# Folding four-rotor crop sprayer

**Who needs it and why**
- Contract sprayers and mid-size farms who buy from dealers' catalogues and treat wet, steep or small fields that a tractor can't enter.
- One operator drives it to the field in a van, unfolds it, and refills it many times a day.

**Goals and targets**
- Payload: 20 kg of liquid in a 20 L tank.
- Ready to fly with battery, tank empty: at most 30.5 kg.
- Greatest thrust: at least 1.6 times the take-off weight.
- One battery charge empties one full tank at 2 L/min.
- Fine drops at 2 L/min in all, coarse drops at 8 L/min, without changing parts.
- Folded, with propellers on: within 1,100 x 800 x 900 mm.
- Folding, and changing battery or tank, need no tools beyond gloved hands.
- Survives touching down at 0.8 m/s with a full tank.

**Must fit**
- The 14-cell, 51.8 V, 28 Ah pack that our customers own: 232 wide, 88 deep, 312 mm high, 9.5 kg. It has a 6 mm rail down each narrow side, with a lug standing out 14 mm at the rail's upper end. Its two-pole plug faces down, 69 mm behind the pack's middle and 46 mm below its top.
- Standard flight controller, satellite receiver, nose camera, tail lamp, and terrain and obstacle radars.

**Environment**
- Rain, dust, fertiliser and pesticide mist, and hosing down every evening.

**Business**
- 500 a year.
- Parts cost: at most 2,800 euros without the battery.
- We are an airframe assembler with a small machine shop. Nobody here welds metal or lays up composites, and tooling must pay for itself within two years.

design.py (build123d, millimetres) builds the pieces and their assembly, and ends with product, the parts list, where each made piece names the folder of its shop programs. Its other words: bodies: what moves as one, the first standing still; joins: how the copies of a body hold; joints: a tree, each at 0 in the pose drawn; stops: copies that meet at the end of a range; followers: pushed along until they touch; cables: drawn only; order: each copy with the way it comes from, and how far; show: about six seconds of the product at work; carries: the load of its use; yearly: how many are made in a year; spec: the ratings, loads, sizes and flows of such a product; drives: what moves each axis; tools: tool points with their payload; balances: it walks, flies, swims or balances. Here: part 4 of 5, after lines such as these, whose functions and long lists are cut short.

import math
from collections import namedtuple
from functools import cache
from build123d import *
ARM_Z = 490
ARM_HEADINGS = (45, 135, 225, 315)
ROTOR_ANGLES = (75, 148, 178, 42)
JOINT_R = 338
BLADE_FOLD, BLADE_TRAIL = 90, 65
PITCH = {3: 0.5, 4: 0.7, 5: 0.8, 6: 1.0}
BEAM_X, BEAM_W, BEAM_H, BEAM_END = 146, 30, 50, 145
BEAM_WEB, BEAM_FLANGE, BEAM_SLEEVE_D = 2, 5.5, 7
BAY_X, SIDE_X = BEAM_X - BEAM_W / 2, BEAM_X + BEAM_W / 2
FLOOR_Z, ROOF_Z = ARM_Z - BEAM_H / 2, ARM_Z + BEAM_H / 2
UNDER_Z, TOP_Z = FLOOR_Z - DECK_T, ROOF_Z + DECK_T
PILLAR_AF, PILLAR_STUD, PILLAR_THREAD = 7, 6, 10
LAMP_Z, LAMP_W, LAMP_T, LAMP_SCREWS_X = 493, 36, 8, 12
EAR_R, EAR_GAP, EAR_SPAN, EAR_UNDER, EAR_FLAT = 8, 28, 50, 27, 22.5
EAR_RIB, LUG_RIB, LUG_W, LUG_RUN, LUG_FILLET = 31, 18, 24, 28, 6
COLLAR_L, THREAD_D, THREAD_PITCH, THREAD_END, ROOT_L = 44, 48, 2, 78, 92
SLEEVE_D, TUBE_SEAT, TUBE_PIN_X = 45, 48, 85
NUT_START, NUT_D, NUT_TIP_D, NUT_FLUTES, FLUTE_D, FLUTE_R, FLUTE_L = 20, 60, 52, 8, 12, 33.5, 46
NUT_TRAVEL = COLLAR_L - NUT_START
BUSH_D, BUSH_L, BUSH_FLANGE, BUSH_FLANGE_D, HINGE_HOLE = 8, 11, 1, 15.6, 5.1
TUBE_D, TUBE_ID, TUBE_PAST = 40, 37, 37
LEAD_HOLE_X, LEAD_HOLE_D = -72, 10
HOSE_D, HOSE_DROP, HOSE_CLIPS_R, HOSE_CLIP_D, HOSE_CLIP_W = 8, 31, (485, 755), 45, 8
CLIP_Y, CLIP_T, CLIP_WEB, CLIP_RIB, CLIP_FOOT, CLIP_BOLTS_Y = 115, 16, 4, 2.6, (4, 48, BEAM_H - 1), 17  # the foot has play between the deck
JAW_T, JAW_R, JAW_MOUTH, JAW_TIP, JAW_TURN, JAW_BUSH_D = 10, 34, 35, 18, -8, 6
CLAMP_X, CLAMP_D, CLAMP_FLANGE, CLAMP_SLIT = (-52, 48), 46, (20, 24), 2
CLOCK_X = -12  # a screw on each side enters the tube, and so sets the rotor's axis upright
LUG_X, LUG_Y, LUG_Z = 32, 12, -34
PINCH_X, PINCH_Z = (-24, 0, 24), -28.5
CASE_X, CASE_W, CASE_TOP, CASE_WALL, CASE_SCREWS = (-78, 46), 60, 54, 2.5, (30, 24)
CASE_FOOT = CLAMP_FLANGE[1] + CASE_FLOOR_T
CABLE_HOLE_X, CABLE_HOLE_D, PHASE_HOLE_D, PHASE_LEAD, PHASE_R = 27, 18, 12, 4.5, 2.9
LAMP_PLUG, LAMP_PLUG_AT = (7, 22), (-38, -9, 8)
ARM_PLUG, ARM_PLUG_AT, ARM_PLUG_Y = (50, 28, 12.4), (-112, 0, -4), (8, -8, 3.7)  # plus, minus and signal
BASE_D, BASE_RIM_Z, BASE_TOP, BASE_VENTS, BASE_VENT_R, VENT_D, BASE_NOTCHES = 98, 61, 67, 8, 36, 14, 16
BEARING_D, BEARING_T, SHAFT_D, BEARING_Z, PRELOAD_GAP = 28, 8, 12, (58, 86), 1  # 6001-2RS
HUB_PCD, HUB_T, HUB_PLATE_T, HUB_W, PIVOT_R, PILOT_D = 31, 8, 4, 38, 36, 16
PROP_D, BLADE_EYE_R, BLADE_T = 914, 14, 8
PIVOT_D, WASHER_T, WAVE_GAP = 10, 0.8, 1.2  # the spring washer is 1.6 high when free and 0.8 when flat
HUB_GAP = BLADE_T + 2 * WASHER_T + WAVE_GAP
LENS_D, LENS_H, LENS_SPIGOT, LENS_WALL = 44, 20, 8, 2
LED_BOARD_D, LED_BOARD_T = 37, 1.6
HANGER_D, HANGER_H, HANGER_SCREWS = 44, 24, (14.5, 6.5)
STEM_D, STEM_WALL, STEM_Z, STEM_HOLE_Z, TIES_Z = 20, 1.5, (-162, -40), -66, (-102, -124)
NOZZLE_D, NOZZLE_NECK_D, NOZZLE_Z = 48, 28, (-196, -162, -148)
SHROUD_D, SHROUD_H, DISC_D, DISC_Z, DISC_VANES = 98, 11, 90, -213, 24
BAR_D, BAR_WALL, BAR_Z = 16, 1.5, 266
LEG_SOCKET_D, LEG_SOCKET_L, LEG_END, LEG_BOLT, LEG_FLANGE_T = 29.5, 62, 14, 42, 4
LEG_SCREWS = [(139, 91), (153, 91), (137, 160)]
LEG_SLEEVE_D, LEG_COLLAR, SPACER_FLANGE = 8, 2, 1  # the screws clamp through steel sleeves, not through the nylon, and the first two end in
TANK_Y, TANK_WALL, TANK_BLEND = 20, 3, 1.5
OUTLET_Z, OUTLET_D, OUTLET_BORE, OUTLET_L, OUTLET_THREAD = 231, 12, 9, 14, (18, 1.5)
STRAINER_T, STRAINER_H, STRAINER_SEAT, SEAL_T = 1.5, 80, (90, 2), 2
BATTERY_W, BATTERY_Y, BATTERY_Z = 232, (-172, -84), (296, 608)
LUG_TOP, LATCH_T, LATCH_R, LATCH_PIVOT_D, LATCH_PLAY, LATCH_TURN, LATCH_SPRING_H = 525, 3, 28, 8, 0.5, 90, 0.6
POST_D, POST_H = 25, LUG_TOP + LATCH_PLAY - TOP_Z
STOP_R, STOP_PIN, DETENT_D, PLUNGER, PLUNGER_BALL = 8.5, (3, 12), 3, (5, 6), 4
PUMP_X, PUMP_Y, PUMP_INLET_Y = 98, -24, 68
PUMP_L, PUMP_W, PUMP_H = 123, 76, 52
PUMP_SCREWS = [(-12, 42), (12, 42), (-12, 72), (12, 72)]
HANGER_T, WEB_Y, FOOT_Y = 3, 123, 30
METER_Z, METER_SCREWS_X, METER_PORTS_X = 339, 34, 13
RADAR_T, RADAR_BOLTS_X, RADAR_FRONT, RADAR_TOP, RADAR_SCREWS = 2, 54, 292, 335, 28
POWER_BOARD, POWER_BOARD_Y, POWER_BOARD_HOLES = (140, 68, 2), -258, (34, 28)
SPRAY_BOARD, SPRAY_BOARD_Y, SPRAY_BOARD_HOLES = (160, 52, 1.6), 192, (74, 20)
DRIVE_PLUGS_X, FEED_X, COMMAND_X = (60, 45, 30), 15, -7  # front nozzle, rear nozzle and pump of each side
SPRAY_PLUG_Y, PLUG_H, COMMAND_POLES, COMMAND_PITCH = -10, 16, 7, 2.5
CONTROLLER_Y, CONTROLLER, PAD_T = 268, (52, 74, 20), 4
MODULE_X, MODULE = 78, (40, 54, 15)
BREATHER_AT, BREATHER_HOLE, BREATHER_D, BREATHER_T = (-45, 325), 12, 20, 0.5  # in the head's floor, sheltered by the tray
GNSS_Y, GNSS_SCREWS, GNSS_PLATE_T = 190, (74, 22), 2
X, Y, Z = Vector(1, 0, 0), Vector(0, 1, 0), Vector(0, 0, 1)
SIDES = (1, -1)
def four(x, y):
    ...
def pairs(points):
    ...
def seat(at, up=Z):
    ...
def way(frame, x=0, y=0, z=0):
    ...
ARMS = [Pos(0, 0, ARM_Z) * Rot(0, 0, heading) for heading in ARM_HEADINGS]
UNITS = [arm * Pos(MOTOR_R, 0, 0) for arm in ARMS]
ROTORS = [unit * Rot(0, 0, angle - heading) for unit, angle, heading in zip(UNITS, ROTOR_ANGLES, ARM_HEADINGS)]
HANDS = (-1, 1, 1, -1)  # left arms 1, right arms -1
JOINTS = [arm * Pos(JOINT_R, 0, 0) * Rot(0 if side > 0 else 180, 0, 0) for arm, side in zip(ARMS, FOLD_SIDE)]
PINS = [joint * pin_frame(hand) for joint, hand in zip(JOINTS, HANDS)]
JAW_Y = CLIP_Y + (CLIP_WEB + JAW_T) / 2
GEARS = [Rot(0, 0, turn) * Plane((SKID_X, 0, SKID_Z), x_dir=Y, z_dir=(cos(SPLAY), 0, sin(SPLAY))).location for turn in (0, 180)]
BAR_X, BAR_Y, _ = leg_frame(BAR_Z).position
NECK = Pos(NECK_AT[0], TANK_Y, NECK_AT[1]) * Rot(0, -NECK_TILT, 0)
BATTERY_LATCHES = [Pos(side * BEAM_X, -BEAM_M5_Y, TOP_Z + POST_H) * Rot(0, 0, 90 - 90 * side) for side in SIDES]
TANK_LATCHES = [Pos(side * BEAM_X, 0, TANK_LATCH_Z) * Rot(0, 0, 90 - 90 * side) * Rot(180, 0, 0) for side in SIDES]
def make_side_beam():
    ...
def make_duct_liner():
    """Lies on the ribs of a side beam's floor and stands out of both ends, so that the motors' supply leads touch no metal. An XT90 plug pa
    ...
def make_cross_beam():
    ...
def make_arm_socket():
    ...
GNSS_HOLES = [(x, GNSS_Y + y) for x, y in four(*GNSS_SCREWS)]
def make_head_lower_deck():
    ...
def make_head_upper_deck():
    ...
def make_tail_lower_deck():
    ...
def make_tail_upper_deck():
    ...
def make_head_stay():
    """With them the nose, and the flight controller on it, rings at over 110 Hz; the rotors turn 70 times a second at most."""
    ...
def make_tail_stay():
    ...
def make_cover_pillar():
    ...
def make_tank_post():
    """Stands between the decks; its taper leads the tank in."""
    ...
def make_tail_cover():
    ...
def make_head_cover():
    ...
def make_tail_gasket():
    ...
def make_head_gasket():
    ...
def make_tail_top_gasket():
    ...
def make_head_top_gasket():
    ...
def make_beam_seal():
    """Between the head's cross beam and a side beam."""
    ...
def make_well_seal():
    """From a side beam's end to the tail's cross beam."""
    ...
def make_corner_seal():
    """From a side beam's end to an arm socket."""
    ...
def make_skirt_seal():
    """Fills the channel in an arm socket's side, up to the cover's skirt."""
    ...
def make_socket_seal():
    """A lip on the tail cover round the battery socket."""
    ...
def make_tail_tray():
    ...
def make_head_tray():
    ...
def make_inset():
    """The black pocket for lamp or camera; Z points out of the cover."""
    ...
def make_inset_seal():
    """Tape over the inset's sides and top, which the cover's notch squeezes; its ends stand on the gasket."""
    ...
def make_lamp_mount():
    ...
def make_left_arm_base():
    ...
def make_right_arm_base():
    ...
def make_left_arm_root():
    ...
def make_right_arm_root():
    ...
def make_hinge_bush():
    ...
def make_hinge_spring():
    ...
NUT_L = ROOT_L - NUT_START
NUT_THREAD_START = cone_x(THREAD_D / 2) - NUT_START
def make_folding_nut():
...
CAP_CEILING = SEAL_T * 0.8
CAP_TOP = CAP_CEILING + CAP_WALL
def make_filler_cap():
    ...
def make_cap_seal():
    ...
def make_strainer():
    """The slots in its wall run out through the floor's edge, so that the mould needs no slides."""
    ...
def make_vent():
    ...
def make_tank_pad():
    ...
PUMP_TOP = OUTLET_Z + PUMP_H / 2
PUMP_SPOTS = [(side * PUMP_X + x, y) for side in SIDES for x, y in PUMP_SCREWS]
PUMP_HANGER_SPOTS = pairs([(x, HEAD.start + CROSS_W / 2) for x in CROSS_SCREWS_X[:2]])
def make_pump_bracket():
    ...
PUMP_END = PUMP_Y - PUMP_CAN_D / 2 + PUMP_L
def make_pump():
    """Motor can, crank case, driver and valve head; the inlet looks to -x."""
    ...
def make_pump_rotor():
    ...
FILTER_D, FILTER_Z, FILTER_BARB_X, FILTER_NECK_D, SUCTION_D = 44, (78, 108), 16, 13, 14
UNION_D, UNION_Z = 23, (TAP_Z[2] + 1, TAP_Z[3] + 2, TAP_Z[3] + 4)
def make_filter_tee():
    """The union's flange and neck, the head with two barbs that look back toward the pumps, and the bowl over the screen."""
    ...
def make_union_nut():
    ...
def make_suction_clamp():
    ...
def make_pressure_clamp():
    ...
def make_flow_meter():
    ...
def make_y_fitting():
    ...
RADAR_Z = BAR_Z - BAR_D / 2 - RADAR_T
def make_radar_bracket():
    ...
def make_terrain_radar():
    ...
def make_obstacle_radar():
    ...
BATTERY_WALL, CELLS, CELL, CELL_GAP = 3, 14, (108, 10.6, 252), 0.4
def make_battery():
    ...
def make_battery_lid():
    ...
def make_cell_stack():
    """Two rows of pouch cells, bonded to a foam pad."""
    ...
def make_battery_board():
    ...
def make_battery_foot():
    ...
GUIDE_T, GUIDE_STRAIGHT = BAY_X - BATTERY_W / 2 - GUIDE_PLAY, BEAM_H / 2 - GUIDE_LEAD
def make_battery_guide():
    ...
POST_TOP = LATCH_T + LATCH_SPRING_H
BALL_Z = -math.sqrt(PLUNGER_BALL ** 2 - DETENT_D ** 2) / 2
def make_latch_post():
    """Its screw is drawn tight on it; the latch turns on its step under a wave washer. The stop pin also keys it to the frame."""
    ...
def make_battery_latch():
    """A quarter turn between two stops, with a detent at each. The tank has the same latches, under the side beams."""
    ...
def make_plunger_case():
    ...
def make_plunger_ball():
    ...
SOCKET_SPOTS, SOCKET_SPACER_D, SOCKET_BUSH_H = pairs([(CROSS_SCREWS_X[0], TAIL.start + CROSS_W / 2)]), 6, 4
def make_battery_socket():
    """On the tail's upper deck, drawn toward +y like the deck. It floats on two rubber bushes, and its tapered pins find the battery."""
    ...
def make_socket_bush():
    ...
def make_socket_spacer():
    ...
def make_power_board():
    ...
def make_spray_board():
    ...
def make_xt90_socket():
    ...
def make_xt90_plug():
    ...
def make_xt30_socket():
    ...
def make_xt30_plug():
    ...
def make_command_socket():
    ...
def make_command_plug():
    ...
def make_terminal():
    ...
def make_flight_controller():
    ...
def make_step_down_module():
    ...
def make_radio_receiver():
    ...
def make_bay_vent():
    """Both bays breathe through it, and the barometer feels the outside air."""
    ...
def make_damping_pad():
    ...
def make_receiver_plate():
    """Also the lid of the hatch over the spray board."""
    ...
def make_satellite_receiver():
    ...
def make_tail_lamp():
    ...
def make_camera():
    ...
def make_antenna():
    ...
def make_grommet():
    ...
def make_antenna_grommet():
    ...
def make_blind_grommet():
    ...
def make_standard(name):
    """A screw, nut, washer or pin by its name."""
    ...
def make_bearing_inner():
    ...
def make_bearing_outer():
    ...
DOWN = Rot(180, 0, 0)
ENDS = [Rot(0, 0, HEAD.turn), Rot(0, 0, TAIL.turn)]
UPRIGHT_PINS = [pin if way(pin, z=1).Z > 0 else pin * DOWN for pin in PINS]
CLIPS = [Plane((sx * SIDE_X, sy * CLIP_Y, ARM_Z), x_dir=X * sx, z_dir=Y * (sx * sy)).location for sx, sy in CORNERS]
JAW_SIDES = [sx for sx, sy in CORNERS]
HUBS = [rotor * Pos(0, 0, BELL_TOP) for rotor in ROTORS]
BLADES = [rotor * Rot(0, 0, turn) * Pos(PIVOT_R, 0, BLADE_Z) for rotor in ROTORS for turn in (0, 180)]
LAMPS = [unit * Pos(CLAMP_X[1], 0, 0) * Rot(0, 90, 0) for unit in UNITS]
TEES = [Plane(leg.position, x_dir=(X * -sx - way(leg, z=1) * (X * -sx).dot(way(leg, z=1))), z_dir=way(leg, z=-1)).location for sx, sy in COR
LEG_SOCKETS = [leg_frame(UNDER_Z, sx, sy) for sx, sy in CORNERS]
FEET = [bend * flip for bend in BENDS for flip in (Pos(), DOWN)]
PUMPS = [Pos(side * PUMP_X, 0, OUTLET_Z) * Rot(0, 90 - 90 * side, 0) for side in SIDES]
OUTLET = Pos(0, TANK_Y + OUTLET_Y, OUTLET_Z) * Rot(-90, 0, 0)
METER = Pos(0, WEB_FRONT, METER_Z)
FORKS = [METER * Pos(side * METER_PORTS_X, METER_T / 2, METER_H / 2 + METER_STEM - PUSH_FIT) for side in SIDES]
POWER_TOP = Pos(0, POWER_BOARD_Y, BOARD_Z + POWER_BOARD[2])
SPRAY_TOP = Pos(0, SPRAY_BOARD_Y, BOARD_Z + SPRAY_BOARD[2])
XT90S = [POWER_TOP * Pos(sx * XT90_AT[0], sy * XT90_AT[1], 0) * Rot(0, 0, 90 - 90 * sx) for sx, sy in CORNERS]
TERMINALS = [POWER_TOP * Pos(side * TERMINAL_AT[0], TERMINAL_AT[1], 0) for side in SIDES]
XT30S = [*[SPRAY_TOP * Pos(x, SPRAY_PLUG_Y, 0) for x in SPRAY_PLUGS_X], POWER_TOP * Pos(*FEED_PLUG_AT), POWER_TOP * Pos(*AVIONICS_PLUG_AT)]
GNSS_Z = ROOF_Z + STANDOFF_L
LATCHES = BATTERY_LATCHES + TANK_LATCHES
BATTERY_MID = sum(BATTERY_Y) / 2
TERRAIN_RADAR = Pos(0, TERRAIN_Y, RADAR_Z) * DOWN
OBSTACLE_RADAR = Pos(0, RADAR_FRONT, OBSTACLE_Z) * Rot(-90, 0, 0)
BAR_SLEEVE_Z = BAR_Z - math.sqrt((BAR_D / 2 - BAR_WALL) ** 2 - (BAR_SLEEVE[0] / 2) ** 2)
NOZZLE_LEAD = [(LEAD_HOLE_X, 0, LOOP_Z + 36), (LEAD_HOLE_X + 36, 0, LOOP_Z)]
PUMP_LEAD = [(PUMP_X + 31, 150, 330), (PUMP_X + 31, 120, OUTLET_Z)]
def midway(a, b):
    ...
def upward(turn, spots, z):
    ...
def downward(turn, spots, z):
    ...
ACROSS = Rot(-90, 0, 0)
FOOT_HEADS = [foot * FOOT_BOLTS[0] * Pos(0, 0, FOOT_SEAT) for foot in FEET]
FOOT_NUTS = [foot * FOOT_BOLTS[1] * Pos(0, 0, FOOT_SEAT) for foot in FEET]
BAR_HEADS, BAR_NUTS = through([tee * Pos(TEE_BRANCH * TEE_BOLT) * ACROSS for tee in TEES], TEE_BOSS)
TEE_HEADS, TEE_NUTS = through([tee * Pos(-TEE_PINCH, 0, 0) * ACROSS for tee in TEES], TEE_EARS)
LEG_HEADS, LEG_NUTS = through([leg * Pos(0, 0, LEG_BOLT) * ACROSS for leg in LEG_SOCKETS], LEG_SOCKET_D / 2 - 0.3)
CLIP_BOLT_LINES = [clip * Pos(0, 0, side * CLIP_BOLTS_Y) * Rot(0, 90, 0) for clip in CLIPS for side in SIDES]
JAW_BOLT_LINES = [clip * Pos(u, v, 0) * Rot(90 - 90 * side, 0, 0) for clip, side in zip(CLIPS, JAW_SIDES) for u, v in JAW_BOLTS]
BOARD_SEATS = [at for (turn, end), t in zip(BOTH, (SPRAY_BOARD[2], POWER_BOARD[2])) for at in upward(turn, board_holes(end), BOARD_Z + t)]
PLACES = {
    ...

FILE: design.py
    "Left arm root": [joint for joint, hand in zip(JOINTS, HANDS) if hand > 0],
    "Right arm root": [joint for joint, hand in zip(JOINTS, HANDS) if hand < 0],
    "Hinge bush": [pin * flip * Pos(0, 0, LUG_W / 2) for pin in PINS for flip in (Pos(), DOWN)],
    "Hinge spring": [pin * Pos(0, 0, LUG_W / 2 + BUSH_FLANGE) for pin in UPRIGHT_PINS],
    "Friction washer": [pin * DOWN * Pos(0, 0, LUG_W / 2 + BUSH_FLANGE) for pin in UPRIGHT_PINS],
    "Hinge screw": [pin * Pos(0, 0, EAR_SPAN / 2) for pin in UPRIGHT_PINS],
    "Hinge washer": [pin * DOWN * Pos(0, 0, EAR_SPAN / 2) for pin in UPRIGHT_PINS],
    "Hinge nut": [pin * DOWN * Pos(0, 0, EAR_SPAN / 2 + 1) for pin in UPRIGHT_PINS],
    "Folding nut": [arm * Pos(JOINT_R + NUT_START, 0, 0) * Rot(0, 90, 0) for arm in ARMS],
    "Nut ring": [arm * Pos(JOINT_R + COLLAR_L + 1, 0, 0) * Rot(0, 90, 0) for arm in ARMS],  # the shut nut squeezes it, and so cannot shake loose
    "Arm tube": ARMS,
    "Arm plug": [unit * Pos(*ARM_PLUG_AT) for unit in UNITS],
    "Tube pin": [arm * flip * Pos(JOINT_R + TUBE_PIN_X, 0, SLEEVE_D / 2 - 4.1) for arm in ARMS for flip in (Pos(), DOWN)],
    "Hose clip": [arm * Plane((r, 0, 0), x_dir=Y, z_dir=X).location for arm in ARMS for r in HOSE_CLIPS_R],
    "Clip bracket": CLIPS,
    "Clip jaw": [clip * Pos(0, 0, side * (JAW_Y - CLIP_Y)) for clip, side in zip(CLIPS, JAW_SIDES)],
    "Jaw bush": [line * Pos(0, 0, CLIP_WEB / 2 + JAW_T) for line in JAW_BOLT_LINES],
    "Jaw bolt": [line * Pos(0, 0, CLIP_WEB / 2 + JAW_T + SPACER_FLANGE) for line in JAW_BOLT_LINES],
    "Jaw nut": [line * DOWN * Pos(0, 0, CLIP_WEB / 2) for line in JAW_BOLT_LINES],
    "Beam sleeve": [line * DOWN * Pos(0, 0, BEAM_WEB) for line in CLIP_BOLT_LINES],
    "Clip bolt": [line * DOWN * Pos(0, 0, BEAM_W) for line in CLIP_BOLT_LINES[:4]],
    "Guide bolt": [line * DOWN * Pos(0, 0, BEAM_W + GUIDE_T) for line in CLIP_BOLT_LINES[4:]],
    "Clip nut": [line * Pos(0, 0, CLIP_FOOT[0]) for line in CLIP_BOLT_LINES],
    "Tube clamp": UNITS,
    "Pinch screw": [unit * Pos(x, -LUG_Y, PINCH_Z) * Rot(90, 0, 0) for unit in UNITS for x in PINCH_X],
    "Clocking screw": [unit * seat((CLOCK_X, side * CLAMP_D / 2, 0), side * Y) for unit in UNITS for side in SIDES],
    "Lead grommet": [unit * Pos(CABLE_HOLE_X, 0, 0) for unit in UNITS],
    "Housing floor": [unit * Pos(0, 0, CLAMP_FLANGE[1]) for unit in UNITS],
    "Housing gasket": [unit * Pos(0, 0, CASE_FOOT) for unit in UNITS],
    "Controller housing": UNITS,
    "Phase grommet": [unit * Pos(-BASE_VENT_R, 0, 0) for unit in UNITS],
    "Housing screw": [at for unit in UNITS for at in downward(unit, four(*CASE_SCREWS), CLAMP_FLANGE[0])],
    "Speed controller": UNITS,
    "Phase plug": [unit * seat((BULLET_X, y, BULLET_Z), -X) for unit in UNITS for y in BULLETS_Y],
    "Controller screw": [at for unit in UNITS for at in upward(unit, ESC_SCREWS, CASE_TOP)],
    "Motor base": UNITS,
    "Motor screw": [at for unit in UNITS for at in downward(unit, MOTOR_SCREWS, CASE_CEILING)],
    "Stator": UNITS,
    "Winding": UNITS,
    "Bearing outer": [unit * Pos(0, 0, z) for unit in UNITS for z in BEARING_Z],
    "Bearing inner": [unit * Pos(0, 0, z) for unit in UNITS for z in BEARING_Z],
    "Bearing spring": [unit * Pos(0, 0, BEARING_Z[0] - PRELOAD_GAP) for unit in UNITS],
    "Inner spacer": ROTORS,
    "Magnet yoke": ROTORS,
    "Bell cap": ROTORS,
    "Bell ring": ROTORS,
    "Bell shim": ROTORS,
    "Rotor shaft": ROTORS,
    "Shaft washer": [rotor * Pos(0, 0, BEARING_Z[0]) * DOWN for rotor in ROTORS],
    "Shaft screw": [rotor * Pos(0, 0, BEARING_Z[0] - SHAFT_WASHER_T) * DOWN for rotor in ROTORS],
    "Propeller hub": HUBS,
    "Hub plate": [hub * Pos(0, 0, HUB_T + HUB_GAP) for hub in HUBS],
    "Hub screw": [at for hub in HUBS for at in upward(hub, HUB_SCREWS, HUB_T + HUB_GAP + HUB_PLATE_T)],
    "CCW blade": BLADES[0:2] + BLADES[4:6],
    "CW blade": BLADES[2:4] + BLADES[6:8],
    "Blade washer": [blade * flip * Pos(0, 0, BLADE_T / 2) for blade in BLADES for flip in (Pos(), DOWN)],
    "Blade bush": [blade * Pos(0, 0, -BLADE_T / 2 - WASHER_T) for blade in BLADES],
    "Blade spring": [blade * Pos(0, 0, BLADE_T / 2 + WASHER_T) for blade in BLADES],
    "Blade screw": [blade * Pos(0, 0, BLADE_T / 2 + WASHER_T + WAVE_GAP + HUB_PLATE_T) for blade in BLADES],
    "Lamp lens": LAMPS,
    "Lamp board": [lamp * Pos(0, 0, -LENS_SPIGOT - LED_BOARD_T) for lamp in LAMPS],
    "Lamp plug": [unit * seat(LAMP_PLUG_AT, X) for unit in UNITS],
    "Nozzle hanger": UNITS,
    "Hanger screw": [at for unit in UNITS for at in downward(unit, HANGER_SCREW_SPOTS, LUG_Z - HANGER_SEAT)],
    "Stem top screw": [unit * Pos(0, -HANGER_D / 2, STEM_SCREWS_Z[0]) * Rot(90, 0, 0) for unit in UNITS],
    "Nozzle stem": UNITS,
    "Nozzle housing": UNITS,
    "Stem foot screw": [unit * Pos(0, -NOZZLE_NECK_D / 2, STEM_SCREWS_Z[1]) * Rot(90, 0, 0) for unit in UNITS],
    "Drip valve": [unit * Pos(*FEED_AT, NOZZLE_Z[1]) for unit in UNITS],
    "Hose tie": [unit * Pos(0, 0, z) * Rot(0, 0, FEED_ANGLE) for unit in UNITS for z in TIES_Z],
    "Tube grommet": [unit * at for unit in UNITS for at in (seat((LEAD_HOLE_X, 0, -TUBE_D / 2), -Z), seat((STEM_D / 2, 0, STEM_HOLE_Z), X))],
    "Line plug": [*[unit * midway(*NOZZLE_LEAD) for unit in UNITS], *[midway(*[(side * x, y, z) for x, y, z in PUMP_LEAD]) for side in SIDES]],
    "Disc motor": UNITS,
    "Disc rotor": UNITS,
    "Nozzle shroud": [unit * Pos(0, 0, NOZZLE_Z[0]) for unit in UNITS],
    "Shroud screw": [at for unit in UNITS for at in downward(unit, SHROUD_SPOTS, NOZZLE_Z[0] - SHROUD_T)],
    "Spray disc": [unit * Pos(0, 0, DISC_Z) for unit in UNITS],
    "Disc washer": [unit * Pos(0, 0, DISC_Z) * DOWN for unit in UNITS],
    "Disc screw": [unit * Pos(0, 0, DISC_Z - 0.8) * DOWN for unit in UNITS],
    "Gear frame": GEARS,
    "Crossbar": [Pos(0, side * BAR_Y, BAR_Z) * Rot(0, 0, 90 - 90 * side) for side in SIDES],
    "Tee shell A": TEES,
    "Tee shell B": TEES,
    "Tee screw": TEE_HEADS,
    "Tee nut": TEE_NUTS,
    "Crossbar bolt": BAR_HEADS,
    "Crossbar nut": BAR_NUTS,
    "Leg socket A": LEG_SOCKETS[0::2],
    "Leg socket B": LEG_SOCKETS[1::2],
    "Leg bolt": LEG_HEADS,
    "Leg nut": LEG_NUTS,
    "Leg sleeve": [at for turn in ENDS for at in downward(turn, pairs(LEG_SCREWS), UNDER_Z - LEG_FLANGE_T)],
    "Leg screw": [at for turn in ENDS for at in downward(turn, pairs(LEG_SCREWS), UNDER_Z - LEG_FLANGE_T - LEG_COLLAR)],
    "Foot shell": FEET,
    "Foot bolt": FOOT_HEADS,
    "Foot nut": FOOT_NUTS,
    "Radar bracket": [Pos(0, RADAR_FRONT, RADAR_Z)],
    "Radar sleeve": upward(Pos(), pairs([(RADAR_BOLTS_X, BAR_Y)]), BAR_SLEEVE_Z),
    "Radar bolt": upward(Pos(), pairs([(RADAR_BOLTS_X, BAR_Y)]), BAR_SLEEVE_Z + BAR_SLEEVE[1]),
    "Radar nut": downward(Pos(), pairs([(RADAR_BOLTS_X, BAR_Y)]), RADAR_Z),
    "Terrain radar": [TERRAIN_RADAR],
    "Obstacle radar": [OBSTACLE_RADAR],
    "Radar screw": [at for frame in (TERRAIN_RADAR, OBSTACLE_RADAR) for at in downward(frame, pairs([(RADAR_SCREWS, 0)]), -RADAR_T)],
    "Tank": [Pos(0, TANK_Y, 0)],
    "Tank pad": [Pos(side * BEAM_X, 0, ROOF_Z) for side in SIDES],
    "Tank outlet": [OUTLET],
    "Tank valve": [OUTLET],
    "Valve plug": [OUTLET * Pos(0, 0, TAP_Z[1])],
    "Union nut": [OUTLET],
    "Filter tee": [OUTLET],
    "Filler neck": [NECK],
    "Strainer": [NECK * Pos(0, 0, -STRAINER_SEAT[1])],
    "Cap seal": [NECK * Pos(0, 0, CAP_CEILING - SEAL_T)],
    "Filler cap": [NECK],
    "Vent": [NECK * Pos(0, 0, CAP_TOP)],
    "Pump bracket": [Pos()],
    "Bracket screw": downward(Pos(), PUMP_HANGER_SPOTS, UNDER_Z - HANGER_T),
    "Pump": PUMPS,
    "Pump rotor": [pump * Pos(0, PUMP_Y, 0) for pump in PUMPS],
    "Pump screw": upward(Pos(), PUMP_SPOTS, PUMP_TOP + HANGER_T),
    "Suction clamp": [*[OUTLET * Pos(side * FILTER_BARB_X, 0, FILTER_Z[0] - 7) * Rot(0, 0, 90) for side in SIDES],
                      *[Pos(side * (PUMP_X - PUMP_W / 2 + 7), PUMP_INLET_Y, OUTLET_Z) * Rot(0, 90, 0) for side in SIDES]],
    "Pressure clamp": [Pos(side * PUMP_X, PUMP_END + 7, OUTLET_Z) * ACROSS for side in SIDES],
    "Flow meter": [METER],
    "Meter nut": [Pos(side * METER_SCREWS_X, WEB_Y, METER_Z) * Rot(90, 0, 0) for side in SIDES],
    "Meter screw": [METER * Pos(side * METER_SCREWS_X, 3, 0) * ACROSS for side in SIDES],
    "Y fitting": FORKS,
    "Battery": [Pos()],
    "Battery lid": [Pos()],
    "Cell stack": [Pos(0, BATTERY_MID, BATTERY_Z[0] + BATTERY_WALL)],
    "Battery board": [Pos(0, BATTERY_MID, BATTERY_Z[0] + BATTERY_WALL + 4 + CELL[2])],
    "Battery foot": [Pos(side * 98, BATTERY_MID, BATTERY_Z[0]) for side in SIDES],
    "Battery guide": [Pos(side * BAY_X, -CLIP_Y, ARM_Z) * Rot(0, 0, 90 + 90 * side) for side in SIDES],
    "Battery latch": BATTERY_LATCHES,
    "Tank latch": TANK_LATCHES,
    "Latch post": LATCHES,
    "Stop pin": [latch * Pos(0, STOP_R, -(POST_H + STOP_PIN[1]) / 2) for latch in LATCHES],
    "Plunger case": [latch * Pos(0, -STOP_R, 0) for latch in LATCHES],
    "Plunger ball": [latch * Pos(0, -STOP_R, BALL_Z) for latch in LATCHES],
    "Latch spring": [latch * Pos(0, 0, LATCH_T) for latch in LATCHES],
    "Latch washer": [latch * Pos(0, 0, POST_TOP) for latch in LATCHES],
    "Latch screw": [latch * Pos(0, 0, POST_TOP + 1.2) for latch in BATTERY_LATCHES],
    "Tank latch screw": [latch * Pos(0, 0, POST_TOP + 1.2) for latch in TANK_LATCHES],
    "Battery socket": ENDS[1:],
    "Socket bush": upward(ENDS[1], SOCKET_SPOTS, TOP_Z),
    "Socket spacer": upward(ENDS[1], SOCKET_SPOTS, TOP_Z + SOCKET_BUSH_H),
    "Socket screw": upward(ENDS[1], SOCKET_SPOTS, TOP_Z + SOCKET_BUSH_H + SPACER_FLANGE),
    "Power board": [POWER_TOP * Pos(0, 0, -POWER_BOARD[2])],
    "Spray board": [SPRAY_TOP * Pos(0, 0, -SPRAY_BOARD[2])],
    "Board washer": BOARD_SEATS,
    "Board screw": [at * Pos(0, 0, 0.5) for at in BOARD_SEATS],
    "XT90 socket": XT90S,
    "XT90 plug": XT90S,
    "XT30 socket": XT30S,
    "XT30 plug": XT30S,
    "Command socket": [SPRAY_TOP * Pos(COMMAND_X, SPRAY_PLUG_Y, 0)],
    "Command plug": [SPRAY_TOP * Pos(COMMAND_X, SPRAY_PLUG_Y, 0)],
    "Terminal": TERMINALS,
    "Bay vent": [Pos(*BREATHER_AT, FLOOR_Z)],
    "Damping pad": [Pos(0, CONTROLLER_Y, FLOOR_Z)],
    "Flight controller": [Pos(0, CONTROLLER_Y, FLOOR_Z + PAD_T)],
    "Step down module": [Pos(-MODULE_X, CONTROLLER_Y, FLOOR_Z)],
    "Radio receiver": [Pos(MODULE_X, CONTROLLER_Y, FLOOR_Z)],
    "Receiver plate": [Pos(0, GNSS_Y, GNSS_Z)],
    "Plate screw": upward(Pos(), GNSS_HOLES, GNSS_Z + GNSS_PLATE_T),
    "Satellite receiver": [Pos(0, GNSS_Y, GNSS_Z + GNSS_PLATE_T)],
}

# Everything shakes and gets wet: a bolt has a nylon-insert nut, the feet's bolts and every other screw a locking patch. No screw ends inside a side beam's hollow.
BOLT = " 10.9 black zinc flake"
LOCKED, WETTED = BOLT + " with locking patch", " A2 with locking patch"
STANDARD = {
    "Upper deck screw": "ISO7380 M4x8" + LOCKED, "Lower deck screw": "ISO7380 M4x8" + LOCKED, "Spigot screw": "ISO7380 M5x14" + LOCKED,
    "Beam dowel": "ISO2338 6x8", "Socket dowel": "ISO2338 6x8", "Beam screw": "ISO7380 M5x8" + LOCKED, "Post screw": "ISO7380 M4x12" + LOCKED,
    "Deck nut M3": "CLINCH M3", "Mount nut": "CLINCH M3", "Deck nut M5": "CLINCH M5", "Board standoff": "STANDOFF M3x10", "Plate standoff": "STANDOFF M3x10",
    "Stay screw": "ISO7380 M3x8" + LOCKED, "Stay nut": "CLINCH M3", "Pillar screw": "ISO7380 M4x10" + LOCKED,
    "Cover insert": "INSERT M4x8", "Cover screw": "ISO4762 M4x10" + LOCKED, "Tray screw": "ISO7380 M3x8" + LOCKED, "Mount screw": "ISO4762 M3x8" + LOCKED, "Lamp screw": "ISO4762 M3x8" + LOCKED, "Antenna nut": "ISO4035 M6",
    "Hinge screw": "ISO4762 M5x60" + BOLT, "Hinge washer": "ISO7089 M5", "Hinge nut": "ISO10511 M5", "Tube pin": "ISO2338 4x4",
    "Friction washer": "friction washer 8.2 x 16 x 1", "Nut ring": "ORING 45x2", "Clocking screw": "ISO7380 M3x6" + LOCKED,
    "Jaw bolt": "ISO7380 M4x22" + BOLT, "Jaw nut": "ISO10511 M4", "Beam sleeve": "aluminium spacer 4.3 x 7 x 28",
    "Clip bolt": "ISO7380 M4x40" + BOLT, "Guide bolt": "ISO10642 M4x55" + BOLT, "Clip nut": "ISO10511 M4",
    "Pinch screw": "ISO4762 M4x20" + LOCKED, "Housing screw": "ISO4762 M4x14" + LOCKED, "Controller screw": "ISO7380 M3x8" + LOCKED, "Motor screw": "ISO4762 M4x10" + LOCKED,
    "Bearing spring": "stainless wave spring for bearing 6001, 2 mm free", "Shaft washer": "thick washer 5.3 x 16 x 3, hardened stainless", "Shaft screw": "ISO7380 M5x12" + LOCKED,
    "Hub screw": "ISO7380 M4x30" + LOCKED, "Blade washer": "nylon thrust washer 10.2 x 26 x 0.8", "Blade spring": "curved spring washer DIN 137 A10, 10.5 x 18 x 0.8, 1.6 mm free", "Blade screw": "ISO7380 M6x22" + LOCKED,
    "Hanger screw": "ISO4762 M4x12" + WETTED, "Stem top screw": "ISO7380 M4x16" + WETTED, "Stem foot screw": "ISO7380 M4x6" + WETTED,
    "Shroud screw": "ISO7380 M3x8" + WETTED, "Disc washer": "washer DIN 9021 M3, stainless", "Disc screw": "ISO7380 M3x6" + WETTED,
    "Tee screw": "ISO7380 M4x16" + BOLT, "Tee nut": "ISO10511 M4", "Crossbar bolt": "ISO7380 M4x30" + BOLT, "Crossbar nut": "ISO10511 M4",
    "Leg bolt": "ISO7380 M4x35" + BOLT, "Leg nut": "ISO10511 M4", "Leg screw": "ISO7380 M5x14" + LOCKED, "Foot bolt": "ISO7380 M4x30" + LOCKED, "Foot nut": "ISO4032 M4",
    "Radar sleeve": "aluminium spacer 4.3 x 6 x 14", "Radar bolt": "ISO7380 M4x25" + BOLT, "Radar nut": "ISO10511 M4", "Radar screw": "ISO7380 M3x8" + LOCKED,
    "Bracket screw": "ISO7380 M4x10" + LOCKED, "Pump screw": "ISO7380 M4x12" + LOCKED, "Meter nut": "CLINCH M3", "Meter screw": "ISO7380 M3x8" + LOCKED,
    "Latch spring": "DIN137 M8", "Latch washer": "washer DIN 9021 M5, stainless", "Latch screw": "ISO7380 M5x20" + LOCKED, "Tank latch screw": "ISO7380 M5x18" + LOCKED, "Stop pin": "ISO2338 3x12", "Socket screw": "ISO7380 M4x16" + LOCKED,
    "Board washer": "ISO7089 M3", "Board screw": "ISO7380 M3x10" + LOCKED, "Plate screw": "ISO7380 M3x8" + LOCKED,
}

def copies(piece, shape=None):
    shape = shape or make_standard(STANDARD[piece])
    return [shape.moved(place) for place in PLACES[piece]]


if __name__ == "__main__":
    assembly = Compound(children=[
        *copies("Side beam", make_side_beam()),  # Side beam
        *copies("Duct liner", make_duct_liner()),  # Duct liner
        *copies("Cross beam", make_cross_beam()),  # Cross beam
        *copies("Arm socket", make_arm_socket()),  # Arm socket
        *copies("Head lower deck", make_head_lower_deck()),  # Head lower deck
        *copies("Head upper deck", make_head_upper_deck()),  # Head upper deck
        *copies("Tail lower deck", make_tail_lower_deck()),  # Tail lower deck
        *copies("Tail upper deck", make_tail_upper_deck()),  # Tail upper deck
        *copies("Beam dowel"),  # Beam dowel
        *copies("Socket dowel"),  # Socket dowel
        *copies("Tank post", make_tank_post()),  # Tank post
        *copies("Post screw"),  # Post screw
        *copies("Beam screw"),  # Beam screw
        *copies("Beam seal", make_beam_seal()),  # Beam seal
        *copies("Well seal", make_well_seal()),  # Well seal
        *copies("Corner seal", make_corner_seal()),  # Corner seal
        *copies("Skirt seal", make_skirt_seal()),  # Skirt seal
        *copies("Upper deck screw"),  # Upper deck screw
        *copies("Lower deck screw"),  # Lower deck screw
        *copies("Spigot screw"),  # Spigot screw
        *copies("Hose standoff", make_hose_standoff()),  # Hose standoff
        *copies("Deck nut M3"),  # Deck nut M3
        *copies("Mount nut"),  # Mount nut
        *copies("Deck nut M5"),  # Deck nut M5
        *copies("Board standoff"),  # Board standoff
        *copies("Plate standoff"),  # Plate standoff
        *copies("Head stay", make_head_stay()),  # Head stay
        *copies("Tail stay", make_tail_stay()),  # Tail stay
        *copies("Stay screw"),  # Stay screw
        *copies("Stay nut"),  # Stay nut
        *copies("Head cover", make_head_cover()),  # Head cover
        *copies("Tail cover", make_tail_cover()),  # Tail cover
        *copies("Cover insert"),  # Cover insert
        *copies("Cover screw"),  # Cover screw
        *copies("Cover pillar", make_cover_pillar()),  # Cover pillar
        *copies("Pillar screw"),  # Pillar screw
        *copies("Blind grommet", make_blind_grommet()),  # Blind grommet
        *copies("Head gasket", make_head_gasket()),  # Head gasket
        *copies("Tail gasket", make_tail_gasket()),  # Tail gasket
        *copies("Head top gasket", make_head_top_gasket()),  # Head top gasket
        *copies("Tail top gasket", make_tail_top_gasket()),  # Tail top gasket
        *copies("Socket seal", make_socket_seal()),  # Socket seal
        *copies("Head tray", make_head_tray()),  # Head tray
        *copies("Tail tray", make_tail_tray()),  # Tail tray
        *copies("Tray screw"),  # Tray screw
        *copies("Inset", make_inset()),  # Inset
        *copies("Inset seal", make_inset_seal()),  # Inset seal
        *copies("Lamp mount", make_lamp_mount()),  # Lamp mount
        *copies("Mount screw"),  # Mount screw
        *copies("Camera", make_camera()),  # Camera
        *copies("Tail lamp", make_tail_lamp()),  # Tail lamp
        *copies("Lamp screw"),  # Lamp screw
        *copies("Antenna", make_antenna()),  # Antenna
        *copies("Antenna nut"),  # Antenna nut
        *copies("Grommet", make_grommet()),  # Grommet
        *copies("Antenna grommet", make_antenna_grommet()),  # Antenna grommet
        *copies("Harness bung", make_harness_bung()),  # Harness bung
        *copies("Harness tie", make_harness_tie()),  # Harness tie
        *copies("Left arm base", make_left_arm_base()),  # Left arm base
        *copies("Right arm base", make_right_arm_base()),  # Right arm base
        *copies("Left arm root", make_left_arm_root()),  # Left arm root
        *copies("Right arm root", make_right_arm_root()),  # Right arm root
        *copies("Hinge bush", make_hinge_bush()),  # Hinge bush
        *copies("Hinge spring", make_hinge_spring()),  # Hinge spring
        *copies("Friction washer"),  # Friction washer
        *copies("Hinge screw"),  # Hinge screw
        *copies("Hinge washer"),  # Hinge washer
        *copies("Hinge nut"),  # Hinge nut
        *copies("Folding nut", make_folding_nut()),  # Folding nut
        *copies("Nut ring"),  # Nut ring
        *copies("Arm tube", make_arm_tube()),  # Arm tube
        *copies("Arm plug", make_arm_plug()),  # Arm plug
        *copies("Tube pin"),  # Tube pin
        *copies("Hose clip", make_hose_clip()),  # Hose clip
        *copies("Clip bracket", make_clip_bracket()),  # Clip bracket
        *copies("Clip jaw", make_clip_jaw()),  # Clip jaw
        *copies("Jaw bush", make_jaw_bush()),  # Jaw bush
        *copies("Jaw bolt"),  # Jaw bolt
        *copies("Jaw nut"),  # Jaw nut
        *copies("Beam sleeve"),  # Beam sleeve
        *copies("Clip bolt"),  # Clip bolt
        *copies("Guide bolt"),  # Guide bolt
        *copies("Clip nut"),  # Clip nut
        *copies("Tube clamp", make_tube_clamp()),  # Tube clamp
        *copies("Pinch screw"),  # Pinch screw
        *copies("Clocking screw"),  # Clocking screw
        *copies("Lead grommet", make_lead_grommet()),  # Lead grommet
        *copies("Housing floor", make_housing_floor()),  # Housing floor
        *copies("Housing gasket", make_housing_gasket()),  # Housing gasket
        *copies("Controller housing", make_controller_housing()),  # Controller housing
        *copies("Phase grommet", make_phase_grommet()),  # Phase grommet
        *copies("Housing screw"),  # Housing screw
        *copies("Speed controller", make_speed_controller()),  # Speed controller
        *copies("Phase plug", make_phase_plug()),  # Phase plug
        *copies("Controller screw"),  # Controller screw
        *copies("Motor base", make_motor_base()),  # Motor base
        *copies("Motor screw"),  # Motor screw
        *copies("Stator", make_stator()),  # Stator
        *copies("Winding", make_winding()),  # Winding
        *copies("Bearing outer", make_bearing_outer()),  # Bearing outer
        *copies("Bearing inner", make_bearing_inner()),  # Bearing inner
        *copies("Bearing spring"),  # Bearing spring
        *copies("Inner spacer", make_inner_spacer()),  # Inner spacer
        *copies("Magnet yoke", make_magnet_yoke()),  # Magnet yoke
        *copies("Bell cap", make_bell_cap()),  # Bell cap
        *copies("Bell ring", make_bell_ring()),  # Bell ring
        *copies("Bell shim", make_bell_shim()),  # Bell shim
        *copies("Rotor shaft", make_rotor_shaft()),  # Rotor shaft
        *copies("Shaft washer"),  # Shaft washer
        *copies("Shaft screw"),  # Shaft screw
        *copies("Propeller hub", make_propeller_hub()),  # Propeller hub
        *copies("Hub plate", make_hub_plate()),  # Hub plate
        *copies("Hub screw"),  # Hub screw
        *copies("CCW blade", make_ccw_blade()),  # CCW blade
        *copies("CW blade", make_cw_blade()),  # CW blade
        *copies("Blade washer"),  # Blade washer
        *copies("Blade bush", make_blade_bush()),  # Blade bush
        *copies("Blade spring"),  # Blade spring
        *copies("Blade screw"),  # Blade screw
        *copies("Lamp lens", make_lamp_lens()),  # Lamp lens
        *copies("Lamp board", make_lamp_board()),  # Lamp board
        *copies("Lamp plug", make_lamp_plug()),  # Lamp plug
        *copies("Nozzle hanger", make_nozzle_hanger()),  # Nozzle hanger
        *copies("Hanger screw"),  # Hanger screw
        *copies("Stem top screw"),  # Stem top screw
        *copies("Nozzle stem", make_nozzle_stem()),  # Nozzle stem
        *copies("Nozzle housing", make_nozzle_housing()),  # Nozzle housing
        *copies("Stem foot screw"),  # Stem foot screw
        *copies("Drip valve", make_drip_valve()),  # Drip valve
        *copies("Hose tie", make_hose_tie()),  # Hose tie
        *copies("Tube grommet", make_tube_grommet()),  # Tube grommet
        *copies("Line plug", make_line_plug()),  # Line plug
        *copies("Disc motor", make_disc_motor()),  # Disc motor
        *copies("Disc rotor", make_disc_rotor()),  # Disc rotor
        *copies("Nozzle shroud", make_nozzle_shroud()),  # Nozzle shroud
        *copies("Shroud screw"),  # Shroud screw
        *copies("Spray disc", make_spray_disc()),  # Spray disc
        *copies("Disc washer"),  # Disc washer
        *copies("Disc screw"),  # Disc screw
        *copies("Gear frame", make_gear_frame()),  # Gear frame
        *copies("Crossbar", make_crossbar()),  # Crossbar
        *copies("Tee shell A", make_tee_shell_a()),  # Tee shell A
        *copies("Tee shell B", make_tee_shell_b()),  # Tee shell B
        *copies("Tee screw"),  # Tee screw
        *copies("Tee nut"),  # Tee nut
        *copies("Crossbar bolt"),  # Crossbar bolt
        *copies("Crossbar nut"),  # Crossbar nut
        *copies("Leg socket A", make_leg_socket_a()),  # Leg socket A
        *copies("Leg socket B", make_leg_socket_b()),  # Leg socket B
        *copies("Leg bolt"),  # Leg bolt
        *copies("Leg nut"),  # Leg nut
        *copies("Leg sleeve", make_leg_sleeve()),  # Leg sleeve
        *copies("Leg screw"),  # Leg screw
        *copies("Foot shell", make_foot_shell()),  # Foot shell
        *copies("Foot bolt"),  # Foot bolt
        *copies("Foot nut"),  # Foot nut
        *copies("Radar bracket", make_radar_bracket()),  # Radar bracket
        *copies("Radar sleeve"),  # Radar sleeve
        *copies("Radar bolt"),  # Radar bolt
        *copies("Radar nut"),  # Radar nut
        *copies("Terrain radar", make_terrain_radar()),  # Terrain radar
        *copies("Obstacle radar", make_obstacle_radar()),  # Obstacle radar
        *copies("Radar screw"),  # Radar screw
        *copies("Tank", make_tank()),  # Tank
        *copies("Tank pad", make_tank_pad()),  # Tank pad
        *copies("Tank outlet", make_tank_outlet()),  # Tank outlet
        *copies("Tank valve", make_tank_valve()),  # Tank valve
        *copies("Valve plug", make_valve_plug()),  # Valve plug
        *copies("Union nut", make_union_nut()),  # Union nut
        *copies("Filter tee", make_filter_tee()),  # Filter tee
        *copies("Filler neck", make_filler_neck()),  # Filler neck
        *copies("Strainer", make_strainer()),  # Strainer
        *copies("Cap seal", make_cap_seal()),  # Cap seal
        *copies("Filler cap", make_filler_cap()),  # Filler cap
        *copies("Vent", make_vent()),  # Vent
        *copies("Pump bracket", make_pump_bracket()),  # Pump bracket
        *copies("Bracket screw"),  # Bracket screw
        *copies("Pump", make_pump()),  # Pump
        *copies("Pump rotor", make_pump_rotor()),  # Pump rotor
        *copies("Pump screw"),  # Pump screw
        *copies("Suction clamp", make_suction_clamp()),  # Suction clamp
        *copies("Pressure clamp", make_pressure_clamp()),  # Pressure clamp
        *copies("Flow meter", make_flow_meter()),  # Flow meter
        *copies("Meter nut"),  # Meter nut
        *copies("Meter screw"),  # Meter screw
        *copies("Y fitting", make_y_fitting()),  # Y fitting
        *copies("Battery", make_battery()),  # Battery
        *copies("Battery lid", make_battery_lid()),  # Battery lid
        *copies("Cell stack", make_cell_stack()),  # Cell stack
        *copies("Battery board", make_battery_board()),  # Battery board
        *copies("Battery foot", make_battery_foot()),  # Battery foot
        *copies("Battery guide", make_battery_guide()),  # Battery guide
        *copies("Battery latch", make_battery_latch()),  # Battery latch
        *copies("Tank latch", make_battery_latch()),  # Tank latch
        *copies("Latch post", make_latch_post()),  # Latch post
        *copies("Stop pin"),  # Stop pin
        *copies("Plunger case", make_plunger_case()),  # Plunger case
        *copies("Plunger ball", make_plunger_ball()),  # Plunger ball
        *copies("Latch spring"),  # Latch spring
        *copies("Latch washer"),  # Latch washer
        *copies("Latch screw"),  # Latch screw
        *copies("Tank latch screw"),  # Tank latch screw
        *copies("Battery socket", make_battery_socket()),  # Battery socket
        *copies("Socket bush", make_socket_bush()),  # Socket bush
        *copies("Socket spacer", make_socket_spacer()),  # Socket spacer
        *copies("Socket screw"),  # Socket screw
        *copies("Power board", make_power_board()),  # Power board
        *copies("Spray board", make_spray_board()),  # Spray board
        *copies("Board washer"),  # Board washer
        *copies("Board screw"),  # Board screw
        *copies("XT90 socket", make_xt90_socket()),  # XT90 socket
        *copies("XT90 plug", make_xt90_plug()),  # XT90 plug
        *copies("XT30 socket", make_xt30_socket()),  # XT30 socket
        *copies("XT30 plug", make_xt30_plug()),  # XT30 plug
        *copies("Command socket", make_command_socket()),  # Command socket
        *copies("Command plug", make_command_plug()),  # Command plug
        *copies("Terminal", make_terminal()),  # Terminal
        *copies("Bay vent", make_bay_vent()),  # Bay vent
        *copies("Damping pad", make_damping_pad()),  # Damping pad
        *copies("Flight controller", make_flight_controller()),  # Flight controller
        *copies("Step down module", make_step_down_module()),  # Step down module
        *copies("Radio receiver", make_radio_receiver()),  # Radio receiver
        *copies("Receiver plate", make_receiver_plate()),  # Receiver plate
        *copies("Plate screw"),  # Plate screw
        *copies("Satellite receiver", make_satellite_receiver()),  # Satellite receiver
    ])


# ================================================================ product
def every(*pieces):
    return [f"{piece}-{k + 1}" for piece in pieces for k in range(len(PLACES[piece]))]


def share(n, parts, *pieces):
    """The copies of these pieces that belong to the n-th of so many like assemblies."""
    return [name for piece in pieces for each in [len(PLACES[piece]) // parts] for name in every(piece)[n * each:(n + 1) * each]]


def on_arm(n, *pieces):
    return share(n, 4, *pieces)


def place_of(copy):
    piece, _, number = copy.rpartition("-")
    return PLACES[piece][int(number) - 1]


def made(piece, material, finish, **more):
    return {piece: {"folder": piece.lower().replace(" ", "_"), "material": material, "finish": finish, **more}}


def bought(piece, name, finish, material, grams, **more):
    return {piece: {"bought": name, "finish": finish, "material": material, "grams": grams, **more}}


def thread(d, pitch, a, b, male=False):
    return {"male": male, "d": d, "pitch": pitch, "from": list(a), "to": list(b)}


def tapped(d, spots, z0, z1):
    return [thread(d, PITCH[d], (x, y, z0), (x, y, z1)) for x, y in spots]


ALLOY, EXTRUDED, SHEET, NYLON = "aluminium 6061-T6", "aluminium 6063-T6", "aluminium 5052-H32", "PA6-GF30"
BLACK, ANODISED, PALE, RED, WHITE = "#17181b plastic", "black anodised", "#dcdcd6 paint", "#d0202e plastic", "#f1f1ea plastic"
MOTOR = "frameless outrunner motor 9620, 100 rpm/V, 36 slots 40 poles, varnished windings, 52 V 120 A peak"
BATTERY = "smart lithium polymer battery 14S 51.8 V 28 Ah in a hard case, with 400 A fuse, protection board, thermistor and switch"
PUMP = "brushless motor for 12S to 14S, 44 to 61 V 60 W, with driver and diaphragm pump head 5 L/min"
DISC_MOTOR = "sealed brushless nozzle motor for 12S to 14S, 44 to 61 V 60 W, with current-limiting driver"
TANK_VALVE = "plug valve DN9 with seals, M18x1.5 female to male"
FILTER = "line filter 50 mesh 30 cm2 with screw-off bowl, sealed union M18x1.5 and two 10.5 mm barbs"
BALL_PLUNGER = "ball plunger 5 x 6, stainless, 1 mm stroke, 5 to 9 N"
ROOT_THREAD = [thread(THREAD_D, THREAD_PITCH, (COLLAR_L + 5, 0, 0), (THREAD_END, 0, 0), True)]

PIECES = {
    **made("Side beam", EXTRUDED, ANODISED), **made("Cross beam", EXTRUDED, ANODISED), **made("Arm socket", ALLOY, ANODISED),
    **made("Head lower deck", ALLOY, ANODISED), **made("Head upper deck", ALLOY, ANODISED), **made("Tail lower deck", ALLOY, ANODISED), **made("Tail upper deck", ALLOY, ANODISED),
    **made("Head stay", SHEET, ANODISED), **made("Tail stay", SHEET, ANODISED), **made("Harness bung", "rubber EPDM", "black rubber"),
    **made("Housing floor", SHEET, ANODISED), **made("Housing gasket", "foam", "black rubber"), **made("Lead grommet", "rubber EPDM", "black rubber"),
    **made("Head cover", "ASA", RED), **made("Tail cover", "ASA", RED), **made("Head gasket", "foam", "black rubber"), **made("Tail gasket", "foam", "black rubber"),
    **made("Head top gasket", "foam", "black rubber"), **made("Tail top gasket", "foam", "black rubber"), **made("Socket seal", "rubber EPDM", "black rubber"),
    **made("Beam seal", "foam", "black rubber"), **made("Well seal", "foam", "black rubber"), **made("Corner seal", "foam", "black rubber"), **made("Skirt seal", "foam", "black rubber"),
    **made("Head tray", "ASA", BLACK), **made("Tail tray", "ASA", BLACK), **made("Inset", "ASA", BLACK), **made("Lamp mount", SHEET, ANODISED),
    **made("Left arm base", ALLOY, ANODISED), **made("Right arm base", ALLOY, ANODISED),
    **made("Left arm root", ALLOY, ANODISED, threads=ROOT_THREAD), **made("Right arm root", ALLOY, ANODISED, threads=ROOT_THREAD),
    **made("Hinge bush", "brass C360", "brass"),
    **made("Folding nut", ALLOY, ANODISED, threads=[thread(THREAD_D, THREAD_PITCH, (0, 0, NUT_THREAD_START), (0, 0, NUT_L))]),
    **made("Hose clip", "TPU", BLACK), **made("Clip bracket", NYLON, BLACK), **made("Clip jaw", "TPU", "#1e2126 plastic"),
    **made("Tube clamp", ALLOY, PALE), **made("Controller housing", "aluminium A380", PALE), **made("Motor base", ALLOY, "#3a3b40 anodised"),
    **made("Bell cap", ALLOY, "aluminium"), **made("Bell ring", ALLOY, "aluminium"), **made("Bell shim", "stainless steel 303", "stainless steel"),
    **made("Rotor shaft", "stainless steel 303", "stainless steel"), **made("Propeller hub", ALLOY, ANODISED), **made("Hub plate", ALLOY, ANODISED),
    **made("Inner spacer", "stainless steel 303", "stainless steel"), **made("Blade bush", "stainless steel 303", "stainless steel"), **made("Latch post", ALLOY, ANODISED),
    **made("Lamp lens", "PC", "#b5f5cf plastic"), **made("Lamp board", "FR4", WHITE),
    **made("Nozzle hanger", "acetal (POM)", BLACK), **made("Nozzle stem", ALLOY, ANODISED), **made("Nozzle housing", ALLOY, ANODISED), **made("Nozzle shroud", "PP", BLACK), **made("Spray disc", NYLON, BLACK),
    **made("Gear frame", ALLOY, ANODISED), **made("Crossbar", ALLOY, ANODISED), **made("Tee shell A", NYLON, BLACK), **made("Tee shell B", NYLON, BLACK), **made("Leg socket A", NYLON, BLACK), **made("Leg socket B", NYLON, BLACK),
    **made("Foot shell", "TPU", "#212226 plastic"), **made("Radar bracket", SHEET, ANODISED), **made("Pump bracket", SHEET, ANODISED),
    **made("Tank", "HDPE", WHITE), **made("Filler neck", "HDPE", WHITE), **made("Filler cap", "PP", BLACK),
    **made("Cap seal", "rubber EPDM", "black rubber"), **made("Strainer", "PP", WHITE), **made("Tank pad", "rubber EPDM", "black rubber"), **made("Tank post", "acetal (POM)", BLACK),
    **made("Tank outlet", "HDPE", WHITE, threads=[thread(*OUTLET_THREAD, (0, 0, OUTLET_L), (0, 0, TAP_Z[0] - 1), True)]),
    **made("Battery guide", "PA6", BLACK), **made("Battery latch", SHEET, ANODISED), **made("Tank latch", SHEET, ANODISED, folder="battery_latch"), **made("Receiver plate", "phenolic laminate", BLACK),
    **made("Power board", "FR4", "green plastic"), **made("Spray board", "FR4", "green plastic"),
    **{piece: {"bought": name} for piece, name in STANDARD.items()},
    **bought("Shaft washer", STANDARD["Shaft washer"], "stainless steel", "stainless steel 420", 4.2),
    **bought("Disc washer", STANDARD["Disc washer"], "stainless steel", "stainless steel 304", 0.4),
    **bought("Latch washer", STANDARD["Latch washer"], "stainless steel", "stainless steel 304", 1.5),
    **bought("Blade washer", STANDARD["Blade washer"], BLACK, "PA6", 0.4), **bought("Bearing spring", STANDARD["Bearing spring"], "stainless steel", "stainless spring steel 301", 0.4),
    **bought("Radar sleeve", STANDARD["Radar sleeve"], "aluminium", "aluminium", 0.5), **bought("Jaw bush", "flanged spacer 4.3 x 6 x 10, aluminium", ANODISED, "aluminium", 0.6),
    **bought("Blade spring", STANDARD["Blade spring"], "stainless steel", "stainless spring steel 301", 1), **bought("Friction washer", STANDARD["Friction washer"], BLACK, "phenolic laminate", 0.2),
    **bought("Hinge spring", "disc spring DIN 2093 A16, 16 x 8.2 x 0.9, 1.25 mm free", "stainless steel", "stainless spring steel 301", 1),
    **bought("Leg sleeve", "flanged spacer 5.3 x 8 x 4 with a 2 mm collar, stainless", "stainless steel", "stainless steel 304", 2), **bought("Socket spacer", "flanged spacer 4.3 x 6 x 4, aluminium", ANODISED, "aluminium", 0.3),
    **bought("Socket bush", "rubber grommet 9 x 6", "black rubber", "rubber EPDM", 0.3), **bought("Hose tie", "cable tie 4 x 120", BLACK, "PA6", 0.5),
    **bought("Nut ring", STANDARD["Nut ring"], "black rubber", "rubber EPDM", 0.6),
    **bought("Plunger case", BALL_PLUNGER, "stainless steel", "stainless steel 304", 0.5), **bought("Plunger ball", BALL_PLUNGER, "stainless steel", "stainless steel 420", 0.3),
    **bought("Arm plug", "keyed line plug and socket, 2 poles 60 V 70 A, 140 A peak, with 4 signal poles, IP67", BLACK, "PA6", 22), **bought("Phase plug", "insulated bullet plug 5 mm, 80 A, 150 A peak", BLACK, "brass C360", 3),
    **bought("Lamp plug", "keyed line plug and socket, 2 poles, 12 V 1 A, IP67", BLACK, "PA6", 2), **bought("Harness tie", "cable tie 4.8 x 120", BLACK, "PA6", 0.6),
    **bought("Duct liner", "PVC cable duct 25 x 15, cut to length", "grey plastic", "PVC", 24), **bought("Inset seal", "self-adhesive closed-cell EPDM foam tape 12 x 3, cut to length", "black rubber", "foam", 1),
    **bought("Cover pillar", "hexagon standoff M4 x 50, male and female, aluminium", ANODISED, "aluminium", 5.5,
             threads=[*tapped(4, [(0, 0)], 0, PILLAR_THREAD), thread(4, PITCH[4], (0, 0, BEAM_H), (0, 0, BEAM_H + PILLAR_STUD), True)]),
    **bought("Blind grommet", "blind rubber grommet 16", "black rubber", "rubber EPDM", 1.5), **bought("Antenna grommet", "slit sealing grommet 10 for a 2 mm lead", "black rubber", "rubber EPDM", 0.6),
    **bought("Hose standoff", "aluminium stand-off clip for 8 mm hose", ANODISED, "aluminium", 3), **bought("Tube grommet", "slit rubber grommet 10 x 7", "black rubber", "rubber EPDM", 0.3),
    **bought("Suction clamp", "ear clamp 14 mm, stainless", "stainless steel", "stainless steel 304", 1.5), **bought("Pressure clamp", "ear clamp 8 mm, stainless", "stainless steel", "stainless steel 304", 1),
    **bought("Line plug", "keyed line plug and socket, 4 poles, 60 V 3 A, IP67", BLACK, "PA6", 4),
    **bought("Beam sleeve", STANDARD["Beam sleeve"], "aluminium", "aluminium", 1.8),
    **bought("Phase grommet", "slit snap-in rubber grommet 12 x 17 for three leads", "black rubber", "rubber EPDM", 2),
    "Bearing outer": {"bought": "BEARING 6001"}, "Bearing inner": {"bought": "BEARING 6001"},
    **bought("Arm tube", "carbon fibre tube 40 x 37, cut and drilled", "#232427 plastic", "carbon fibre", 160),
    **bought("Stator", MOTOR, "#55585c paint", "electrical steel M270-35A", 470), **bought("Winding", MOTOR, "copper", "copper", 210), **bought("Magnet yoke", MOTOR, ANODISED, "steel", 190),
    **bought("Speed controller", "potted speed controller 14S 120 A, input limited to 90 A, with 12 V lamp output", BLACK, "epoxy", 135, threads=tapped(3, ESC_SCREWS, CASE_CEILING, CASE_CEILING - 7)),
    **bought("CCW blade", "folding propeller blade 36 x 13.5 inch CCW, carbon-filled nylon", "#202226 plastic", NYLON, 112),
    **bought("CW blade", "folding propeller blade 36 x 13.5 inch CW, carbon-filled nylon", "#202226 plastic", NYLON, 112),
    **bought("Disc motor", DISC_MOTOR, "stainless steel", "steel", 62), **bought("Disc rotor", DISC_MOTOR, "stainless steel", "steel", 24, threads=tapped(3, [(0, 0)], DISC_Z + 0.2, DISC_Z + 8)),
    **bought("Drip valve", "anti-drip check valve 0.3 bar, M5 with seal to 8 mm push-fit", BLACK, "acetal (POM)", 5, threads=[thread(5, PITCH[5], (0, 0, 0), (0, 0, -5), True)]),
    **bought("Pump", PUMP, BLACK, NYLON, 328, threads=[t for face in SIDES for t in tapped(4, PUMP_SCREWS, face * PUMP_H / 2, face * (PUMP_H / 2 - 10))]),
    **bought("Pump rotor", PUMP, "stainless steel", "steel", 60),
    **bought("Tank valve", TANK_VALVE, BLACK, "PP", 12, threads=[thread(*OUTLET_THREAD, (0, 0, TAP_Z[0]), (0, 0, OUTLET_L)), thread(*OUTLET_THREAD, (0, 0, TAP_Z[3]), (0, 0, TAP_Z[2]), True)]),
    **bought("Valve plug", TANK_VALVE, BLACK, "acetal (POM)", 5),
    **bought("Filter tee", FILTER, BLACK, "PP", 40), **bought("Union nut", FILTER, BLACK, "PP", 3, threads=[thread(*OUTLET_THREAD, (0, 0, UNION_Z[0]), (0, 0, UNION_Z[1]))]),
    **bought("Flow meter", "two-channel flow meter 5 V, 0.3 to 6 L/min, 8 mm push-fit", BLACK, "acetal (POM)", 95), **bought("Y fitting", "push-fit Y fitting 8 mm", BLACK, "acetal (POM)", 9),
    **bought("Vent", "snap-in breather valve 12 mm with its seal", BLACK, "PP", 2), **bought("Grommet", "slit sealing grommet 16 for three leads", "black rubber", "rubber EPDM", 1.3),
    **bought("Terrain radar", "terrain radar 24 GHz 12 V 3 W", BLACK, "ABS", 170, threads=tapped(3, pairs([(RADAR_SCREWS, 0)]), 0, 8)),
    **bought("Obstacle radar", "obstacle radar 77 GHz 12 V 3 W", BLACK, "ABS", 110, threads=tapped(3, pairs([(RADAR_SCREWS, 0)]), 0, 8)),
    **bought("Battery", BATTERY, "#c6c7be plastic", "PC-ABS", 720), **bought("Battery lid", BATTERY, "#c6c7be plastic", "PC-ABS", 420),
    **bought("Cell stack", BATTERY, "aluminium", "lithium polymer", 8200),
    **bought("Battery board", BATTERY, "green paint", "FR4", 120), **bought("Battery foot", BATTERY, "black rubber", "rubber", 18),
    **bought("Battery socket", "battery socket 2 pole 60 V 200 A, 400 A peak, anti-spark with data contacts", BLACK, "PA6-GF30 V0", 85),
    **bought("XT90 socket", "XT90PW-M board socket 90 A", "#e8b417 plastic", "PA6", 8), **bought("XT90 plug", "XT90 cable plug 90 A", "#e8b417 plastic", "PA6", 8),
    **bought("XT30 socket", "XT30 2+2 board socket 15 A", "#e8b417 plastic", "PA6", 2), **bought("XT30 plug", "XT30 2+2 cable plug 15 A", BLACK, "PA6", 2),
    **bought("Command socket", "keyed board socket, 7 poles at 2.5 mm", WHITE, "PA6", 1), **bought("Command plug", "keyed cable plug, 7 poles at 2.5 mm", WHITE, "PA6", 1),
    **bought("Terminal", "solder cup terminal 6 AWG 200 A, 400 A peak", "brass", "brass C360", 6),
    **bought("Flight controller", "agricultural flight controller 5 V 5 W with inertial sensors and barometer", "#44464c paint", "aluminium", 90),
    **bought("Step down module", "step-down module, 20 to 100 V in, 12 V and 5 V out, 40 W", ANODISED, "aluminium", 45),
    **bought("Radio receiver", "radio and video link 2.4 GHz 12 V 4 W", ANODISED, "aluminium", 45),
    **bought("Satellite receiver", "GNSS receiver with compass 5 V 0.5 W", BLACK, "ABS", 45),
    **bought("Bay vent", "self-adhesive vent 20 x 12, water-repellent mesh, 2.5 L/min at 1 mbar", BLACK, "PA6", 0.15),
    **bought("Damping pad", "self-adhesive damping pad 48 x 70 x 4", "grey plastic", "foam", 3),
    **bought("Camera", "FPV camera 12 V 2 W, IP67, with its panel gasket", "#2a2c30 plastic", "ABS", 28, threads=tapped(3, pairs([(LAMP_SCREWS_X, 0)]), 0, 5)),
    **bought("Tail lamp", "LED status lamp 5 V 1 W, IP67, with its panel gasket", "#b9bec6 plastic", "PC", 14, threads=tapped(3, pairs([(LAMP_SCREWS_X, 0)]), 0, 5)),
    **bought("Antenna", "2.4 GHz whip antenna with SMA bulkhead base", BLACK, "TPE", 12, threads=[thread(6, PITCH[6], (0, 0, 0), (0, 0, 8), True)]),
}

BASES = ["Right arm base-1", "Left arm base-1", "Left arm base-2", "Right arm base-2"]
ROOTS = [name.replace("base", "root") for name in BASES]
BLADE_COPIES = [f"{('CCW', 'CW')[n % 2]} blade-{n // 2 * 2 + k}" for n in range(4) for k in (1, 2)]
LEG_SOCKET_COPIES = ["Leg socket A-1", "Leg socket B-1", "Leg socket A-2", "Leg socket B-2"]
BATTERY_COPIES = every("Battery", "Battery lid", "Cell stack", "Battery board", "Battery foot")
BODIES, JOINT_LIST, STOPS, FOLLOWERS, DRIVES, JOINS = {"frame": ["Side beam-1"]}, [], [], [], [], []


def joint(name, kind, on, frame, copies, **more):
    BODIES[name] = copies
    JOINT_LIST.append({"name": name, "type": kind, "on": on, "moves": name, "at": list(frame.position), "axis": list(way(frame, z=1)), **more})


def join(kind, *couples):
    JOINS.extend([a, b, kind] for first, second in couples for a in first for b in second)


NUT_OPEN, NUT_OFF = [360 * travel / THREAD_PITCH for travel in (NUT_TRAVEL, THREAD_END - COLLAR_L + 1)]


def stowed(n):
    """Nut back and blades together: over the tube on the front arms, trailing on the rear ones."""
    spin = (1, -1)[n % 2]
    turn = (ARM_HEADINGS[n] + (90 if n < 2 else spin * BLADE_TRAIL - 90) - ROTOR_ANGLES[n]) * spin % 360
    return {f"rotor {n + 1}": turn, f"blade {n + 1}a": BLADE_FOLD, f"blade {n + 1}b": -BLADE_FOLD, f"nut {n + 1}": NUT_OPEN}
